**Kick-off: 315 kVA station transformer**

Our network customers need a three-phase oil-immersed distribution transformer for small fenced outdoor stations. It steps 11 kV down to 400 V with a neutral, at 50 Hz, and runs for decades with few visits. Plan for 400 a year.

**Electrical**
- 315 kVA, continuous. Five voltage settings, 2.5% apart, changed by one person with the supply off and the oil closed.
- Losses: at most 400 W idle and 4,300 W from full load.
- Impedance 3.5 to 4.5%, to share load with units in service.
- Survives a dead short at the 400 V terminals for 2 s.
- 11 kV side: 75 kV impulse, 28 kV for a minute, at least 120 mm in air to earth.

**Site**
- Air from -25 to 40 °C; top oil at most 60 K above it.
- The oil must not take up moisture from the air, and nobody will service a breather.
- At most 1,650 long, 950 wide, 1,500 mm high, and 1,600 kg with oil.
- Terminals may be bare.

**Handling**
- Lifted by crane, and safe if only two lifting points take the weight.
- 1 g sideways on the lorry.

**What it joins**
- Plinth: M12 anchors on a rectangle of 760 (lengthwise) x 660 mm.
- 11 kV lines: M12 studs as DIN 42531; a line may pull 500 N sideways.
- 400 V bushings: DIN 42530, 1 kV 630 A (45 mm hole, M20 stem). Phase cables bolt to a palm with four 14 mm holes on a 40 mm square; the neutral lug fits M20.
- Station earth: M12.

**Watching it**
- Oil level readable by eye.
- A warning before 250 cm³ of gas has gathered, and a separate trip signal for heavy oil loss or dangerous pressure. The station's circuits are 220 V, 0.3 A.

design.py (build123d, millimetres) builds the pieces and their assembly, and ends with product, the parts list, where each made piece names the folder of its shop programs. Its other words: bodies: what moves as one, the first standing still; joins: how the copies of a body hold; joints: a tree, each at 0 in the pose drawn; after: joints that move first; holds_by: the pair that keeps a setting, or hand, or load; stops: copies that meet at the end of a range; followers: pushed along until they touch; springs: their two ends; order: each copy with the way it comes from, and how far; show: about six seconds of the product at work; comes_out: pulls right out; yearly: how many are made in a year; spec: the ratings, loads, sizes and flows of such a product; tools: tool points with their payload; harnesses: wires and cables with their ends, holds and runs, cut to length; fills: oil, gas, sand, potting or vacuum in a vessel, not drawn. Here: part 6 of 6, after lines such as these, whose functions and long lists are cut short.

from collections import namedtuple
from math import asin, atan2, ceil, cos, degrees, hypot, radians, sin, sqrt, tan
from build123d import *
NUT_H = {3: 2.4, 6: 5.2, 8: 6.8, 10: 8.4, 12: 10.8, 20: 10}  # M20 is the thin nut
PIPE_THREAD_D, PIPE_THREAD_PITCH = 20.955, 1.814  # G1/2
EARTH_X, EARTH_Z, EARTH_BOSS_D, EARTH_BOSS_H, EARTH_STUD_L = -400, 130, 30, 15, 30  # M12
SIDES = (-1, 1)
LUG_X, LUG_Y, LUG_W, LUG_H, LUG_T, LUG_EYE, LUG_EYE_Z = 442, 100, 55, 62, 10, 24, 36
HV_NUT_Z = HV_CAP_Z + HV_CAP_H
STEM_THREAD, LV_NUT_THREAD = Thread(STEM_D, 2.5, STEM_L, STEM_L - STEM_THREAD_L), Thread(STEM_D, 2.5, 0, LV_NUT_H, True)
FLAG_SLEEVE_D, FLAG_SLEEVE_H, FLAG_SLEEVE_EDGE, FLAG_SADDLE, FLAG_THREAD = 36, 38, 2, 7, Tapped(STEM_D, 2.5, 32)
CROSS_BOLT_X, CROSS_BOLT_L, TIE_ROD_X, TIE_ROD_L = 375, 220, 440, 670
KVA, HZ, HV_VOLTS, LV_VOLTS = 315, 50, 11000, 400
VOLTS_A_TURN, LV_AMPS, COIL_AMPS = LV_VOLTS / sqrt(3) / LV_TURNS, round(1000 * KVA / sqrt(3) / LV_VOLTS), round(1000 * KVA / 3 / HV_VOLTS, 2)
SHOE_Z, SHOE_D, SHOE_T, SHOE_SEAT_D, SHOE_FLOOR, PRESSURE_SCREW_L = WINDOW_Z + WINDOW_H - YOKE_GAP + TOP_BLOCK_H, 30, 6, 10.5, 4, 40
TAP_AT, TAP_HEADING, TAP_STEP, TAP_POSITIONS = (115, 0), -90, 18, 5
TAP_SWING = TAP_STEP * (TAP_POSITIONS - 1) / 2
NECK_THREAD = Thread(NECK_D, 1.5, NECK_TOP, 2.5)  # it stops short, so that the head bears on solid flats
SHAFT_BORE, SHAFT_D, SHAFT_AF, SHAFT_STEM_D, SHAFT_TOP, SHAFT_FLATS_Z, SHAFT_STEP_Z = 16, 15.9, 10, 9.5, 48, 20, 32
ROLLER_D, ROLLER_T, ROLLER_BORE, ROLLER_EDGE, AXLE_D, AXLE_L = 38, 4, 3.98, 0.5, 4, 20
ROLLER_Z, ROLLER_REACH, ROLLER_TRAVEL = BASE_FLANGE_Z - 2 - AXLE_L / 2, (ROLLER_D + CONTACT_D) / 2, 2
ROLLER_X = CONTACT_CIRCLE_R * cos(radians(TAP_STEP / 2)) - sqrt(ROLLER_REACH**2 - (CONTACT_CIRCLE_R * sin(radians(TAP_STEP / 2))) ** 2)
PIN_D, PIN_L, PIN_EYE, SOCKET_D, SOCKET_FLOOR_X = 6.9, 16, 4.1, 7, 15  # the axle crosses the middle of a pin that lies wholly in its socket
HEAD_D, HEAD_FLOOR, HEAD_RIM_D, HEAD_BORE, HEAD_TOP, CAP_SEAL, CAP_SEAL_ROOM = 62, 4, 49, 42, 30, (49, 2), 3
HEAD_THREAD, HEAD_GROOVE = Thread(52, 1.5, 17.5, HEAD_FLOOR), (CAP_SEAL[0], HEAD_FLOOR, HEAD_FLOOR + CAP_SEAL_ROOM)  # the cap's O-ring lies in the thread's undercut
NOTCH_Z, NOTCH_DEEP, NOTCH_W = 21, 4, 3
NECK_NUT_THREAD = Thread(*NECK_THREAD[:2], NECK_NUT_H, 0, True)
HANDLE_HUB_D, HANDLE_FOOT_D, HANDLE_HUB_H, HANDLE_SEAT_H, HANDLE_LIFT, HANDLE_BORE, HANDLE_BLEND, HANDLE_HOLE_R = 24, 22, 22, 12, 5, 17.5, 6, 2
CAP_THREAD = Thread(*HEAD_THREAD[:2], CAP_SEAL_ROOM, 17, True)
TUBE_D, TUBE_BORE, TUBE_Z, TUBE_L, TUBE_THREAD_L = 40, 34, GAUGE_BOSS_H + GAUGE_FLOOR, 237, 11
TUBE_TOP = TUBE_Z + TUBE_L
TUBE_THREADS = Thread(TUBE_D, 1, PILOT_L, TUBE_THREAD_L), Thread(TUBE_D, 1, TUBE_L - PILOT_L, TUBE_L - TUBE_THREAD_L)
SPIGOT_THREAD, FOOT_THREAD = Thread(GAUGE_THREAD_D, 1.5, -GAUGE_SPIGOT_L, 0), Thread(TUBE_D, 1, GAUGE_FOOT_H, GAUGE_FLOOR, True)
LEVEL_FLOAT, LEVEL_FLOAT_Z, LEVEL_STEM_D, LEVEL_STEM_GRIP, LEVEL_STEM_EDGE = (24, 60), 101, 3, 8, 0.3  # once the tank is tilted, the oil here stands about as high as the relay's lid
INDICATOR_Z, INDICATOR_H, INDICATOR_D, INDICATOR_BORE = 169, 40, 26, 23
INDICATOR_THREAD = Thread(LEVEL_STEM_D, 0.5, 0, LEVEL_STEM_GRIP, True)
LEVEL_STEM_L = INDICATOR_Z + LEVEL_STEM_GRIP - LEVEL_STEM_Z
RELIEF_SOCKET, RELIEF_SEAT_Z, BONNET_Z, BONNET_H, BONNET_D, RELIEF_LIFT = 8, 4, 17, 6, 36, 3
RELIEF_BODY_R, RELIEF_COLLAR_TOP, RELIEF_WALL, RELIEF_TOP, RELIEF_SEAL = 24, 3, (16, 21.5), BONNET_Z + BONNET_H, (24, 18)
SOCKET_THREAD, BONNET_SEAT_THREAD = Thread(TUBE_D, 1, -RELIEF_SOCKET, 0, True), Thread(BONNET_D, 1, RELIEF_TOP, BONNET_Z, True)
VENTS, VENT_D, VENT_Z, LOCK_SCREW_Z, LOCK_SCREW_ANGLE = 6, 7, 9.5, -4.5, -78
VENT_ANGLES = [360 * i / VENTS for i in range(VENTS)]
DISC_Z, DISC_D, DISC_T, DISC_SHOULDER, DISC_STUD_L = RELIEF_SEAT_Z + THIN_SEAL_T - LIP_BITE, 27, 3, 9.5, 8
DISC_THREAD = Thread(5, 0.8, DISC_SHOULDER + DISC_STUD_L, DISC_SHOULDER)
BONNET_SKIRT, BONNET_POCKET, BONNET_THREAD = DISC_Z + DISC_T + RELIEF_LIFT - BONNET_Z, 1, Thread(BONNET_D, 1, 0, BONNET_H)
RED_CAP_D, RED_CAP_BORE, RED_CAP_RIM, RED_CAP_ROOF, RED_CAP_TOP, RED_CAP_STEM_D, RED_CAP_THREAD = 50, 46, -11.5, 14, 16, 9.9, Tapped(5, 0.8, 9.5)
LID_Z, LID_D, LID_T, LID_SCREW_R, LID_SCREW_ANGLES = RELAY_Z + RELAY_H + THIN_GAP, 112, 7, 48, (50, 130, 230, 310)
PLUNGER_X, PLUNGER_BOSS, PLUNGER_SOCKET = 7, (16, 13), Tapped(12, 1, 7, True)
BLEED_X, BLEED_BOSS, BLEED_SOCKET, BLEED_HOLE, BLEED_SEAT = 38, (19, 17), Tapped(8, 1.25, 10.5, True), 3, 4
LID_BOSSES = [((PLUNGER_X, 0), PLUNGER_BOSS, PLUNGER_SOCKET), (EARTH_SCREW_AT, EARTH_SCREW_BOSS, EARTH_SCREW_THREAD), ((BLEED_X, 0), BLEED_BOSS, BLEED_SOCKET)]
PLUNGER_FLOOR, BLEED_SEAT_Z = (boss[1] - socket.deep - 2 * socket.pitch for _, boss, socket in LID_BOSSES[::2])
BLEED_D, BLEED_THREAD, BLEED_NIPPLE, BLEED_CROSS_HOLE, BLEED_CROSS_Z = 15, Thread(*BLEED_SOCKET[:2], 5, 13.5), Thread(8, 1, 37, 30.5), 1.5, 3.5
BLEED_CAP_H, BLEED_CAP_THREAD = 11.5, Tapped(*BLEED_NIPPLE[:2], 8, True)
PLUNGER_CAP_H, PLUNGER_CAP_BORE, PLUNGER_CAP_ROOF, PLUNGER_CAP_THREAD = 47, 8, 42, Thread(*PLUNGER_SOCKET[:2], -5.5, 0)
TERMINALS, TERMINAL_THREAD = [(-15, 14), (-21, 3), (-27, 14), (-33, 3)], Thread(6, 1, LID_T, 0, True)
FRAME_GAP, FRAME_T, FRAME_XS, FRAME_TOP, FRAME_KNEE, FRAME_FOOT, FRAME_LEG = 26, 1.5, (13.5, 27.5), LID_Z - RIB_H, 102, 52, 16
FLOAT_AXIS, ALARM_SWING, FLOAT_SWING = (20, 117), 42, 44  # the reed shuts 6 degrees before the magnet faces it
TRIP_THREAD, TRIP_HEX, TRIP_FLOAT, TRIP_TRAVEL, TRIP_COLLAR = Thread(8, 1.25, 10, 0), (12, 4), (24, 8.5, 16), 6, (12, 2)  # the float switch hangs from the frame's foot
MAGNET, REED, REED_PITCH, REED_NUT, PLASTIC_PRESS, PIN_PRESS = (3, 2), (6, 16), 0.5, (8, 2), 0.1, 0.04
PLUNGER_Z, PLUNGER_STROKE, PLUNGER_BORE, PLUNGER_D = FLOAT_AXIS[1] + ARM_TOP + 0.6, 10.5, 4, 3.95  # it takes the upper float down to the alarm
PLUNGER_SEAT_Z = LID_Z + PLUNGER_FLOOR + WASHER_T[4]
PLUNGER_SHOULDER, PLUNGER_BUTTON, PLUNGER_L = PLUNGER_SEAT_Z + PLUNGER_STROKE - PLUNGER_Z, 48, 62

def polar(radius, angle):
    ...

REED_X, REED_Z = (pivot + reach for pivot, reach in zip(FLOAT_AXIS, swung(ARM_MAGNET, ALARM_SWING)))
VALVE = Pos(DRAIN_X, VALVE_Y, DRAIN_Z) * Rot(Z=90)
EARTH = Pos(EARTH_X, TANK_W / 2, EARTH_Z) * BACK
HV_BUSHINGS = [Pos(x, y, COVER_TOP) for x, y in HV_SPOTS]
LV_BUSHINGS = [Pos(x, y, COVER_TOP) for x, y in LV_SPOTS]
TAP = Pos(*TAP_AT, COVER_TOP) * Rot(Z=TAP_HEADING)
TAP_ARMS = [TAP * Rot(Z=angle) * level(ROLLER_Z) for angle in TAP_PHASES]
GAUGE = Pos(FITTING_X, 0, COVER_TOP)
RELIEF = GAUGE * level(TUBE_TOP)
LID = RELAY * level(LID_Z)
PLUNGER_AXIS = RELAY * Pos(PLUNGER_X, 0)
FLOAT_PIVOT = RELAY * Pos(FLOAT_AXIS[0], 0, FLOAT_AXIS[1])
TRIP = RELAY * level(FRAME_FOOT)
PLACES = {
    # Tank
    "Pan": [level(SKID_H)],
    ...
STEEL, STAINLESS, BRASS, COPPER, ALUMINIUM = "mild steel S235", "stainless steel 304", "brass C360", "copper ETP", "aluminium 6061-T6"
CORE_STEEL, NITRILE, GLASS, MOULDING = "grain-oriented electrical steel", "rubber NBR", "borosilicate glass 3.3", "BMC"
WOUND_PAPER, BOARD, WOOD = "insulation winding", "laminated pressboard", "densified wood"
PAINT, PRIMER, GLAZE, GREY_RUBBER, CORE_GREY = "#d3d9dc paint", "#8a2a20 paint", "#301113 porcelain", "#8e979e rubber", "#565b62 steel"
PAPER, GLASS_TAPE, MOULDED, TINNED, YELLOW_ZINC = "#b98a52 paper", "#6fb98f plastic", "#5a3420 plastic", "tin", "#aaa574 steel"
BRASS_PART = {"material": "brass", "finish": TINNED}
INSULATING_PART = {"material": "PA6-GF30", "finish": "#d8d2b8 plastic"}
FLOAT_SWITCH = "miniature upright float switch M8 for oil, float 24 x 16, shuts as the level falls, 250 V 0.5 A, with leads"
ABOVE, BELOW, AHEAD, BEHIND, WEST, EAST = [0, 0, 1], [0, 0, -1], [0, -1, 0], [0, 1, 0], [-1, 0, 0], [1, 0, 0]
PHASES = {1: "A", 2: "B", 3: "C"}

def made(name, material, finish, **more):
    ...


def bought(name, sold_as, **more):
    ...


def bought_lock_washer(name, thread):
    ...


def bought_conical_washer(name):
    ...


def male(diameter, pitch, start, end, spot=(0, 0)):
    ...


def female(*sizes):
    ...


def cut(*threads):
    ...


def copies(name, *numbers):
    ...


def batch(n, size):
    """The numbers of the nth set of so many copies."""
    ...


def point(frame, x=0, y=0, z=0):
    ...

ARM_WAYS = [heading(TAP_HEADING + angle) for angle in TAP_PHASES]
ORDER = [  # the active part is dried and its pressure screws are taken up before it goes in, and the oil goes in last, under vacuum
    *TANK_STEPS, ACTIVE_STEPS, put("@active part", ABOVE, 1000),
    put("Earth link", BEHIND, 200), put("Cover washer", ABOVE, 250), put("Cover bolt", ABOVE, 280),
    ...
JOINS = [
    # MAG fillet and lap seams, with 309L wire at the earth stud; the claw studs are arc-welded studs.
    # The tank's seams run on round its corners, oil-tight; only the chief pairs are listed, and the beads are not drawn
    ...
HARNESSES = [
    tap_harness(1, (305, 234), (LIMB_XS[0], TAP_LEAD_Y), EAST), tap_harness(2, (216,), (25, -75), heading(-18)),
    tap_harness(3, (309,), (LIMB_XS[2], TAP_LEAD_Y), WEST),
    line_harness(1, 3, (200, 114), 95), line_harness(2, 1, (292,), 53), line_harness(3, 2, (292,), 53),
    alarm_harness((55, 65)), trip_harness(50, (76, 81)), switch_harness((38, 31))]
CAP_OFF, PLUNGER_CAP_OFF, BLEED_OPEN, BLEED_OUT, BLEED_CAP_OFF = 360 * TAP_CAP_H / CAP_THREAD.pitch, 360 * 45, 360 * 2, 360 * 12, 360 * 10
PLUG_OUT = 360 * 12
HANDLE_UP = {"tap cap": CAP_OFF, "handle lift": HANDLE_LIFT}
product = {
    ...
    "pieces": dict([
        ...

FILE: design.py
        # HV bushings
        made("HV gasket", NITRILE, GREY_RUBBER),
        made("HV porcelain", "porcelain", GLAZE),
        made("HV rod", BRASS, TINNED),
        made("HV rod sleeve", WOUND_PAPER, PAPER),
        made("HV collar", BRASS, "brass"),
        made("HV cushion", "pressboard", PAPER),
        made("HV rod seal", NITRILE, GREY_RUBBER),
        made("HV cap", "porcelain", GLAZE),
        bought("HV nut", "ISO4032 M12", **BRASS_PART),
        bought_lock_washer("HV lock washer", 12),
        bought("HV lead nut", "ISO4032 M12", **BRASS_PART),
        bought("HV lead washer", "ISO7089 M12", **BRASS_PART),
        bought_lock_washer("HV lead lock washer", 12),
        bought("Line lug", "bare ring terminal 10 mm2, M12", material="copper, tinned", finish=TINNED, grams=5),
        made("Claw", STEEL, YELLOW_ZINC),
        bought("Claw washer", "ISO7089 M10", finish=YELLOW_ZINC),
        bought("Claw nut", "ISO4032 M10", finish=YELLOW_ZINC),
        # LV bushings
        made("LV gasket", NITRILE, GREY_RUBBER),
        made("LV porcelain", "porcelain", GLAZE),
        made("Neutral porcelain", "porcelain", GLAZE),
        made("LV cushion", "pressboard", PAPER),
        made("LV inner insulator", "porcelain", GLAZE),
        made("LV stem", COPPER, TINNED, threads=cut(STEM_THREAD)),
        made("LV stem seal", NITRILE, GREY_RUBBER),
        made("LV cap", "porcelain", GLAZE),
        bought("LV washer", "ISO7089 M20", **BRASS_PART),
        made("LV nut", BRASS, TINNED, threads=cut(LV_NUT_THREAD)),
        bought("Neutral nut", "ISO4035 M20", **BRASS_PART),
        made("Flag", "brass CC754S", TINNED, threads=[female(*FLAG_THREAD[:2], 0, FLAG_THREAD.deep)]),
        bought("Pinch bolt", "ISO4017 M8x20"),
        # Core and clamps
        made("Yoke", CORE_STEEL, CORE_GREY),
        made("Top yoke", CORE_STEEL, CORE_GREY),
        made("Outer limb", CORE_STEEL, CORE_GREY),
        made("Centre limb", CORE_STEEL, CORE_GREY),
        made("Limb band", WOUND_PAPER, GLASS_TAPE),
        made("Clamp pad", "pressboard", PAPER),
        made("Lower clamp", STEEL, PRIMER),
        made("Upper clamp", STEEL, PRIMER),
        made("Clamp rib", STEEL, PRIMER),
        made("Hanger", STEEL, PRIMER),
        made("Core foot", STEEL, PRIMER),
        made("Foot pad", BOARD, PAPER),
        bought("Foot bolt", "ISO4017 M12x30"),
        bought_lock_washer("Foot lock washer", 12),
        bought("Foot nut", "ISO4032 M12"),
        bought("Cross bolt", f"ROD M12x{CROSS_BOLT_L}"),
        bought_conical_washer("Cross lock washer"),
        bought("Cross nut", "ISO4032 M12"),
        made("Band saddle", WOOD, "beech"),
        made("Yoke band", WOUND_PAPER, GLASS_TAPE),
        bought("Tie rod", f"ROD M12x{TIE_ROD_L}"),
        made("Tie rod sleeve", WOUND_PAPER, PAPER),
        bought_conical_washer("Tie lock washer"),
        bought("Tie nut", "ISO4032 M12"),
        bought("Hanger bolt", "ISO4017 M12x30"),
        bought_conical_washer("Hanger lock washer"),
        bought("Hanger nut", "ISO4032 M12"),
        made("Earth strap", COPPER, TINNED),
        bought("Strap washer", "ISO7089 M10"),
        bought("Strap bolt", "ISO4017 M10x25"),
        bought_lock_washer("Strap lock washer", 10),
        bought("Strap nut", "ISO4032 M10"),
        # Coils
        made("Former", WOUND_PAPER, PAPER),
        made("Start bar", COPPER, "copper"),
        made("LV coil", "copper winding", "copper"),
        made("LV end ring", WOUND_PAPER, PAPER),
        made("Finish bar", COPPER, "copper"),
        made("LV duct", WOUND_PAPER, PAPER),
        made("Main barrier", WOUND_PAPER, PAPER),
        made("Main duct", WOUND_PAPER, PAPER),
        made("HV inner coil", "copper winding", "copper"),
        made("HV inner end ring", WOUND_PAPER, PAPER),
        made("HV duct", WOUND_PAPER, PAPER),
        made("HV outer coil", "copper winding", "copper"),
        made("HV outer end ring", WOUND_PAPER, PAPER),
        made("Coil band", WOUND_PAPER, GLASS_TAPE),
        made("Packing strip", WOOD, "beech"),
        made("Coil spacer", BOARD, PAPER),
        made("Pressure plate", BOARD, PAPER),
        made("Pressure block", WOOD, "beech"),
        made("Top block", WOOD, "beech"),
        made("Pressure shoe", STEEL, "steel"),
        bought("Pressure screw", f"ISO4017 M10x{PRESSURE_SCREW_L}"),
        bought_lock_washer("Pressure lock washer", 10),
        bought("Pressure lock nut", "ISO4032 M10"),
        bought("Pressure nut", "ISO4032 M10"),
        made("Phase barrier", "pressboard", PAPER),
        # Bars and cleats
        made("Star bar", COPPER, "copper"),
        made("Neutral bar", "laminated busbar copper", TINNED),
        made("Side link", "laminated busbar copper", TINNED),
        made("Centre link", "laminated busbar copper", TINNED),
        bought_conical_washer("Bar washer"),
        bought("Bar bolt", "ISO4017 M12x40"),
        bought("Bar nut", "ISO4032 M12"),
        made("HV cleat", WOOD, "beech"),
        made("HV cleat cap", WOOD, "beech"),
        made("LV cleat", WOOD, "beech"),
        made("LV cleat cap", WOOD, "beech"),
        made("Yoke bridge", WOOD, "beech"),
        bought("Fixing washer", "ISO7089 M8"),
        bought("Fixing bolt", "ISO4017 M8x80"),
        bought_lock_washer("Fixing lock washer", 8),
        bought("Fixing nut", "ISO4032 M8"),
        bought("Cleat bolt", "ISO4017 M8x90", **INSULATING_PART),
        bought("Cleat nut", "ISO4032 M8", **INSULATING_PART),
        # Tap changer
        made("Tap base", MOULDING, MOULDED, threads=cut(NECK_THREAD)),
        made("Tap gasket", NITRILE, "black rubber"),
        made("Fixed contact", BRASS, TINNED),
        bought("Contact washer", "ISO7089 M6", **BRASS_PART),
        bought_lock_washer("Contact lock washer", 6),
        bought("Contact nut", "ISO4032 M6", **BRASS_PART),
        bought("Tap lug", "bare ring terminal 4 mm2, M5", material="copper, tinned", finish=TINNED, grams=1.5),
        bought_lock_washer("Lug lock washer", 5),
        bought("Lug screw", "ISO4017 M5x10", **BRASS_PART),
        made("Tap spindle", "stainless steel 303", "stainless steel"),
        made("Tap rotor", MOULDING, MOULDED),
        bought("Shaft seal", "ORING 13x2", material=NITRILE),
        bought("Shaft clip", "DIN6799 12"),
        made("Contact spring", "spring steel", "steel"),
        made("Contact pin", BRASS, "brass"),
        bought("Roller axle", f"ISO2338 {AXLE_D}x{AXLE_L}"),
        made("Contact roller", COPPER, TINNED),
        made("Positioning head", ALUMINIUM, "aluminium", threads=cut(HEAD_THREAD)),
        bought("Head seal", "ORING 49x2", material=NITRILE),
        bought("Cap seal", "ORING 49x2", material=NITRILE),
        made("Neck nut", BRASS, "brass", threads=cut(NECK_NUT_THREAD)),
        made("Tap handle", ALUMINIUM, "aluminium"),
        made("Handle spring", STAINLESS, "stainless steel"),
        bought("Handle washer", "large or penny washer M5, 20 x 1.2, zinc steel", material=STEEL, finish="zinc steel", grams=2.8),
        bought_lock_washer("Handle lock washer", 5),
        bought("Handle screw", "ISO4017 M5x12"),
        made("Tap cap", ALUMINIUM, "chrome", threads=cut(CAP_THREAD)),
        # Oil gauge and relief valve
        bought("Gauge seal", "ORING 33x3", material=NITRILE),
        made("Gauge foot", ALUMINIUM, PAINT, threads=cut(SPIGOT_THREAD, FOOT_THREAD)),
        made("Gauge tube", ALUMINIUM, PAINT, threads=cut(*TUBE_THREADS)),
        bought("Tube seal", "ORING 37x2", material=NITRILE),
        bought("Glass seal", "ORING 32x2.5", material=NITRILE),
        made("Glass cushion", NITRILE, "black rubber"),
        made("Gauge glass", GLASS, "clear"),
        bought("Level float", "level float 24 x 60, closed-cell nitrile, M3", material=NITRILE, finish="black plastic", grams=7,
               threads=[female(LEVEL_STEM_D, 0.5, LEVEL_FLOAT[1], LEVEL_FLOAT[1] - LEVEL_STEM_GRIP - 1)]),
        made("Level stem", ALUMINIUM, "aluminium", threads=[male(LEVEL_STEM_D, 0.5, 0, LEVEL_STEM_L)]),
        made("Level indicator", "acetal (POM)", "#d0141c plastic", threads=cut(INDICATOR_THREAD)),
        made("Relief body", ALUMINIUM, PAINT, threads=cut(SOCKET_THREAD, BONNET_SEAT_THREAD)),
        bought("Lock screw", "hexagon socket set screw M3 x 4 with a nylon tip, stainless", material=STAINLESS, finish="stainless steel", grams=0.15, threads=[male(3, 0.5, 0, -4)]),
        made("Relief seal", NITRILE, "black rubber"),
        made("Relief disc", BRASS, "brass", threads=cut(DISC_THREAD)),
        made("Relief spring", STAINLESS, "stainless steel"),
        made("Relief bonnet", ALUMINIUM, "aluminium", threads=cut(BONNET_THREAD)),
        made("Relief cap", ALUMINIUM, "#d0141c paint", threads=[female(*RED_CAP_THREAD[:2], 0, RED_CAP_THREAD.deep)]),
        # Gas relay
        made("Relay gasket", NITRILE, GREY_RUBBER),
        made("Relay body", "aluminium A356", PAINT, inside="#2f3432 paint"),
        bought("Relay washer", "ISO7089 M6"),
        bought("Relay bolt", "ISO4017 M6x25"),
        made("Pane seal", NITRILE, "black rubber"),
        made("Pane", GLASS, "clear"),
        made("Bezel", ALUMINIUM, PAINT),
        bought("Bezel screw", "ISO10642 M3x10", finish="stainless steel"),
        made("Lid gasket", NITRILE, "black rubber"),
        made("Relay lid", "aluminium A356", PAINT,
             threads=[female(*thread[:2], height, height - thread.deep, spot) for spot, (_, height), thread in LID_BOSSES[::2]]),
        bought("Lid screw", "ISO4762 M5x16", finish=PAINT),
        bought("Terminal seal", "ORING 6x1", material=NITRILE),
        bought("Relay terminal", "insulated feed-through terminal M6 with flange 10 and brass stud M3, 250 V 5 A", material="PBT-GF30", finish="black plastic", grams=2,
               threads=[male(6, 1, 0, -LID_T), male(3, 0.5, 15, 7)]),
        bought("Terminal nut", "ISO4032 M3", **BRASS_PART),
        bought("Pressure switch", "miniature diaphragm pressure switch M6 for oil, closes at 9 kPa, 250 V 0.5 A, with leads", material="brass", finish="nickel", grams=12,
               threads=[male(*TERMINAL_THREAD[:2], 0, -LID_T)]),
        bought("Gland", "dome cable gland M16 x 1.5 with blanking plug, nylon, IP68", material="PA6", finish="white plastic", grams=9, threads=[male(16, 1.5, 0, -8)]),
        made("Box gasket", NITRILE, GREY_RUBBER),
        made("Box lid", "aluminium 5052-H32", PAINT),
        bought("Box screw", "ISO7045 M3x12", finish="stainless steel"),

        made("Relay frame", STAINLESS, "stainless steel",
             threads=[{"male": False, "d": REED[0], "pitch": REED_PITCH, "from": [REED_X, FRAME_GAP / 2 + FRAME_T, REED_Z], "to": [REED_X, FRAME_GAP / 2, REED_Z]}]),
        bought_lock_washer("Frame lock washer", 3),
        bought("Frame screw", "ISO7045 M3x6"),
        bought("Relay pin", "ISO2338 3x30"),
        made("Float arm", "acetal (POM)", "black plastic"),
        bought("Relay float", "switch float 24 x 20, closed-cell nitrile", material=NITRILE, finish="black plastic", grams=2.5),
        bought("Float screw", "ISO7045 M3x30", **INSULATING_PART),  # light, so that the float lifts nearly twice its load in hot oil
        bought("Magnet", "MAGNET 3x2"),
        bought("Reed switch", "reed switch in a threaded barrel M6 x 0.5 x 16, 250 V 0.5 A, with leads", material="PBT-GF30", finish="black plastic", grams=1.5,
               threads=[male(REED[0], REED_PITCH, 0, REED[1])]),
        bought("Reed nut", "panel nut M6 x 0.5, 8 across flats, 2 thick", material="brass", finish="nickel", grams=0.5, threads=[female(REED[0], REED_PITCH, 0, REED_NUT[1])]),
        bought("Trip switch", FLOAT_SWITCH, material="PBT-GF30", finish="black plastic", grams=4, threads=cut(TRIP_THREAD)),
        bought("Trip float", FLOAT_SWITCH, material=NITRILE, finish="black plastic", grams=3),
        bought("Trip nut", "ISO4032 M8", **INSULATING_PART),
        made("Test plunger", BRASS, "brass"),
        bought("Plunger seal", "ORING 4x1", material=NITRILE),
        bought("Plunger washer", "ISO7089 M4"),
        bought("Plunger clip", "DIN6799 3.2"),
        made("Plunger spring", STAINLESS, "stainless steel"),
        made("Plunger cap", BRASS, "chrome", threads=cut(PLUNGER_CAP_THREAD)),
        made("Bleed screw", BRASS, "chrome", threads=cut(BLEED_THREAD, BLEED_NIPPLE)),
        made("Bleed cap", BRASS, "chrome", threads=[female(*BLEED_CAP_THREAD[:2], 0, BLEED_CAP_THREAD.deep)]),
        bought("Relay earth washer", "ISO7089 M6"),
        bought("Relay earth screw", "ISO4762 M6x8", finish="stainless steel"),
    ]),
    "bodies": {
        "tank": ["Pan-1"],
        "tap cap": ["Tap cap-1"],
        "tap rotor": ["Tap rotor-1", "Tap spindle-1", *copies("Shaft seal"), "Shaft clip-1", "Handle washer-1", "Handle screw-1", "Handle spring-1", *copies("Contact spring")],
        "tap handle": ["Tap handle-1"],
        **{f"contact {phase}": [f"Contact pin-{n}"] for n, phase in PHASES.items()},
        **{f"roller {phase}": [f"Roller axle-{n}", *copies("Contact roller", n, n + 3)] for n, phase in PHASES.items()},
        "level float": ["Level float-1", "Level stem-1", "Level indicator-1"],
        "relief disc": ["Relief disc-1", "Relief cap-1"],
        "relay float": ["Float arm-1", "Relay float-1", "Float screw-1", "Magnet-1"],
        "trip float": ["Trip float-1"],
        "test plunger": ["Test plunger-1", "Plunger clip-1"],
        "plunger cap": ["Plunger cap-1"],
        "bleed screw": ["Bleed screw-1"],
        "bleed cap": ["Bleed cap-1"],
        "drain plug": ["Drain plug-1", "Plug ring-1"],
        "drain lever": ["Drain lever-1"]},
    "joins": JOINS,
    "joints": [
        {"name": "tap cap", "type": "screw", "on": "tank", "moves": "tap cap", "at": point(TAP, z=HEAD_FLOOR), "axis": ABOVE, "pitch": CAP_THREAD.pitch,
         "range": [0, CAP_OFF], "comes_out": True},
        {"name": "tap", "type": "hinge", "on": "tank", "moves": "tap rotor", "at": point(TAP), "axis": ABOVE, "range": [-TAP_SWING, TAP_SWING],
         "after": HANDLE_UP, "holds_by": ["Tap handle-1", "Positioning head-1"]},
        {"name": "handle lift", "type": "slide", "on": "tap rotor", "moves": "tap handle", "at": point(TAP, z=NOTCH_Z), "axis": ABOVE,
         "range": [0, HANDLE_LIFT], "after": {"tap cap": CAP_OFF}},
        *[{"name": f"contact {phase}", "type": "slide", "on": "tap rotor", "moves": f"contact {phase}", "at": point(arm, ROLLER_X), "axis": way, "range": [-ROLLER_TRAVEL, 0]}
          for phase, arm, way in zip(PHASES.values(), TAP_ARMS, ARM_WAYS)],
        *[{"name": f"roller {phase}", "type": "hinge", "on": f"contact {phase}", "moves": f"roller {phase}", "at": point(arm, ROLLER_X), "axis": ABOVE}
          for phase, arm in zip(PHASES.values(), TAP_ARMS)],
        {"name": "oil level", "type": "slide", "on": "tank", "moves": "level float", "at": point(GAUGE, z=LEVEL_FLOAT_Z), "axis": ABOVE,
         "range": [TUBE_Z - LEVEL_FLOAT_Z, TUBE_TOP - INDICATOR_Z - INDICATOR_H], "holds_by": "load"},  # it floats, and is free to turn as well
        {"name": "relief", "type": "slide", "on": "tank", "moves": "relief disc", "at": point(RELIEF, z=BONNET_Z), "axis": ABOVE, "range": [0, RELIEF_LIFT],
         "holds_by": "load"},
        {"name": "gas alarm", "type": "hinge", "on": "tank", "moves": "relay float", "at": point(FLOAT_PIVOT), "axis": AHEAD, "range": [0, FLOAT_SWING], "holds_by": "load"},
        {"name": "gas trip", "type": "slide", "on": "tank", "moves": "trip float", "at": point(TRIP), "axis": BELOW, "range": [0, TRIP_TRAVEL], "holds_by": "load"},
        {"name": "plunger cap", "type": "screw", "on": "tank", "moves": "plunger cap", "at": point(PLACES["Plunger cap"][0]), "axis": ABOVE, "pitch": PLUNGER_SOCKET.pitch,
         "range": [0, PLUNGER_CAP_OFF], "comes_out": True},
        {"name": "relay test", "type": "slide", "on": "tank", "moves": "test plunger", "at": point(PLUNGER_AXIS, z=LID_Z), "axis": BELOW,
         "range": [0, PLUNGER_STROKE], "after": {"plunger cap": PLUNGER_CAP_OFF, "gas alarm": FLOAT_SWING}},  # the plunger itself pushes the float down
        {"name": "bleed", "type": "screw", "on": "tank", "moves": "bleed screw", "at": point(LID, BLEED_X, 0, BLEED_SEAT_Z), "axis": ABOVE, "pitch": BLEED_SOCKET.pitch,
         "range": [0, BLEED_OUT], "comes_out": True},
        {"name": "bleed cap", "type": "screw", "on": "bleed screw", "moves": "bleed cap", "at": point(PLACES["Bleed cap"][0]), "axis": ABOVE, "pitch": BLEED_NIPPLE.pitch,
         "range": [0, BLEED_CAP_OFF], "comes_out": True},
        {"name": "drain plug", "type": "screw", "on": "tank", "moves": "drain plug", "at": point(PLACES["Drain plug"][0]), "axis": BEHIND, "pitch": PIPE_THREAD_PITCH,
         "range": [0, PLUG_OUT], "comes_out": True},
        {"name": "drain", "type": "hinge", "on": "tank", "moves": "drain lever", "at": point(VALVE), "axis": ABOVE, "range": [0, 90],
         "holds_by": ["Drain lever-1", "Drain valve-1"]}],
    "stops": [
        *[{"joint": "tap", "at": s * TAP_SWING, "between": ["Tap handle-1", "Positioning head-1"]} for s in SIDES],
        {"joint": "handle lift", "at": 0, "between": ["Tap handle-1", "Positioning head-1"]},
        {"joint": "handle lift", "at": HANDLE_LIFT, "between": ["Tap handle-1", "Handle washer-1"]},
        {"joint": "oil level", "at": TUBE_Z - LEVEL_FLOAT_Z, "between": ["Level float-1", "Gauge foot-1"]},
        {"joint": "oil level", "at": TUBE_TOP - INDICATOR_Z - INDICATOR_H, "between": ["Level indicator-1", "Relief body-1"]},
        {"joint": "relief", "at": 0, "between": ["Relief disc-1", "Relief seal-1"]},
        {"joint": "relief", "at": RELIEF_LIFT, "between": ["Relief disc-1", "Relief bonnet-1"]},
        *[{"joint": "gas alarm", "at": end, "between": ["Float arm-1", "Relay pin-2"]} for end in (0, FLOAT_SWING)],
        *[{"joint": "gas trip", "at": end, "between": ["Trip float-1", "Trip switch-1"]} for end in (0, TRIP_TRAVEL)],
        {"joint": "relay test", "at": 0, "between": ["Plunger clip-1", "Relay lid-1"]},
        {"joint": "relay test", "at": PLUNGER_STROKE, "between": ["Test plunger-1", "Plunger washer-1"]}],
    "followers": [{"joint": f"contact {phase}", "between": [f"Contact roller-{n}", *copies("Fixed contact", *batch(n, 6))], "toward": 1} for n, phase in PHASES.items()],
    "springs": [
        *[{"copy": f"Contact spring-{n}", "from": ["tap rotor", point(arm, SOCKET_FLOOR_X)], "to": [f"contact {phase}", point(arm, ROLLER_X - PIN_L / 2)]}
          for (n, phase), arm in zip(PHASES.items(), TAP_ARMS)],
        {"copy": "Handle spring-1", "from": ["tap handle", point(TAP, z=NOTCH_Z + HANDLE_SEAT_H)], "to": ["tap rotor", point(TAP, z=SHAFT_TOP)]},
        {"copy": "Relief spring-1", "from": ["relief disc", point(RELIEF, z=DISC_Z + DISC_T)], "to": ["tank", point(RELIEF, z=BONNET_Z + BONNET_POCKET)]},
        {"copy": "Plunger spring-1", "from": ["tank", point(PLUNGER_AXIS, z=PLUNGER_SEAT_Z)], "to": ["test plunger", point(PLUNGER_AXIS, z=PLUNGER_Z + PLUNGER_BUTTON)]}],
    "harnesses": HARNESSES,
    "fills": [{"in": "Pan-1", "of": "mineral oil", "litres": 338}],
    "order": ORDER,
    "show": [
        {"move": {"tap cap": CAP_OFF, "plunger cap": PLUNGER_CAP_OFF, "bleed cap": BLEED_CAP_OFF}, "seconds": 1},
        {"move": {"handle lift": HANDLE_LIFT, "bleed": BLEED_OPEN}, "seconds": 0.3},
        {"move": {"tap": TAP_STEP, "relay test": 6, "gas alarm": 28}, "seconds": 0.3},
        {"move": {"tap": TAP_SWING, "relay test": PLUNGER_STROKE, "gas alarm": FLOAT_SWING}, "seconds": 0.3},
        {"move": {"tap": -TAP_SWING, "relay test": 0}, "seconds": 0.9},
        {"move": {"handle lift": 0, "bleed": 0, "gas alarm": 0}, "seconds": 0.3},
        {"move": {"tap cap": 0, "plunger cap": 0, "bleed cap": 0}, "seconds": 0.9},
        {"move": {"oil level": 50, "relief": RELIEF_LIFT, "drain plug": PLUG_OUT}, "seconds": 0.8},
        {"move": {"relief": 0, "drain": 90}, "seconds": 0.6},
        {"move": {"oil level": -50, "gas alarm": FLOAT_SWING}, "seconds": 0.5},
        {"move": {"oil level": TUBE_Z - LEVEL_FLOAT_Z, "gas trip": TRIP_TRAVEL}, "seconds": 0.3}],
    "spec": {
        "size": [1460, 835, 1345], "grams": 1420000,
        "kva": KVA, "volts": HV_VOLTS, "amps": 16.5, "lv_volts": LV_VOLTS, "lv_amps": LV_AMPS, "hz": HZ, "ka": 11.4, "bil_kv": 75, "cooling": "ONAN",
        "watts_lost": 4170,
        "ip": "IP00",  # the terminals are bare; a fence or a pole keeps people from them
        "swap": {"pull": ABOVE, "grip": "Lifting lug-1", "release": "anchor bolts", "live": False, "tools": True},
        # Slung by its four lugs, it may hang on two of them
        "loads": [{"on": "Lifting lug-1", "newtons": 7000, "way": ABOVE, "at": point(PLACES["Lifting lug"][0], 0, LUG_EYE_Z + LUG_EYE / 2, LUG_T / 2)}],
        "flows": [{"of": "mineral oil", "bar": 0.12, "in": point(RELIEF, z=-10), "out": point(RELIEF, *polar(RELIEF_WALL[1] - 1, VENT_ANGLES[0]), VENT_Z),
                   "open": {"relief": RELIEF_LIFT}, "shut": {"relief": 0}},
                  {"of": "gas", "bar": 0.44, "in": point(LID, BLEED_X, 0, 1), "out": point(LID, BLEED_X, 0, BLEED_SEAT_Z + BLEED_NIPPLE.start - 1),
                   "open": {"bleed cap": BLEED_CAP_OFF, "bleed": BLEED_OPEN}, "shut": {"bleed cap": BLEED_CAP_OFF, "bleed": 0}}],
        "mates": [*[[f"HV nut-{n}", "stud M12", point(bushing, z=HV_NUT_Z + NUT_H[12]), ABOVE] for n, bushing in enumerate(HV_BUSHINGS, 1)],
                  *[[copy, "bushing 1/630", point(bushing), BELOW] for copy, bushing in zip(copies("LV porcelain") + copies("Neutral porcelain"), LV_BUSHINGS)],
                  ["LV plate-1", "tank hole 1/630", point(LV_BUSHINGS[1]), ABOVE], ["Earth stud-1", "stud M12", point(EARTH, z=EARTH_BOSS_H), BEHIND]]},
}
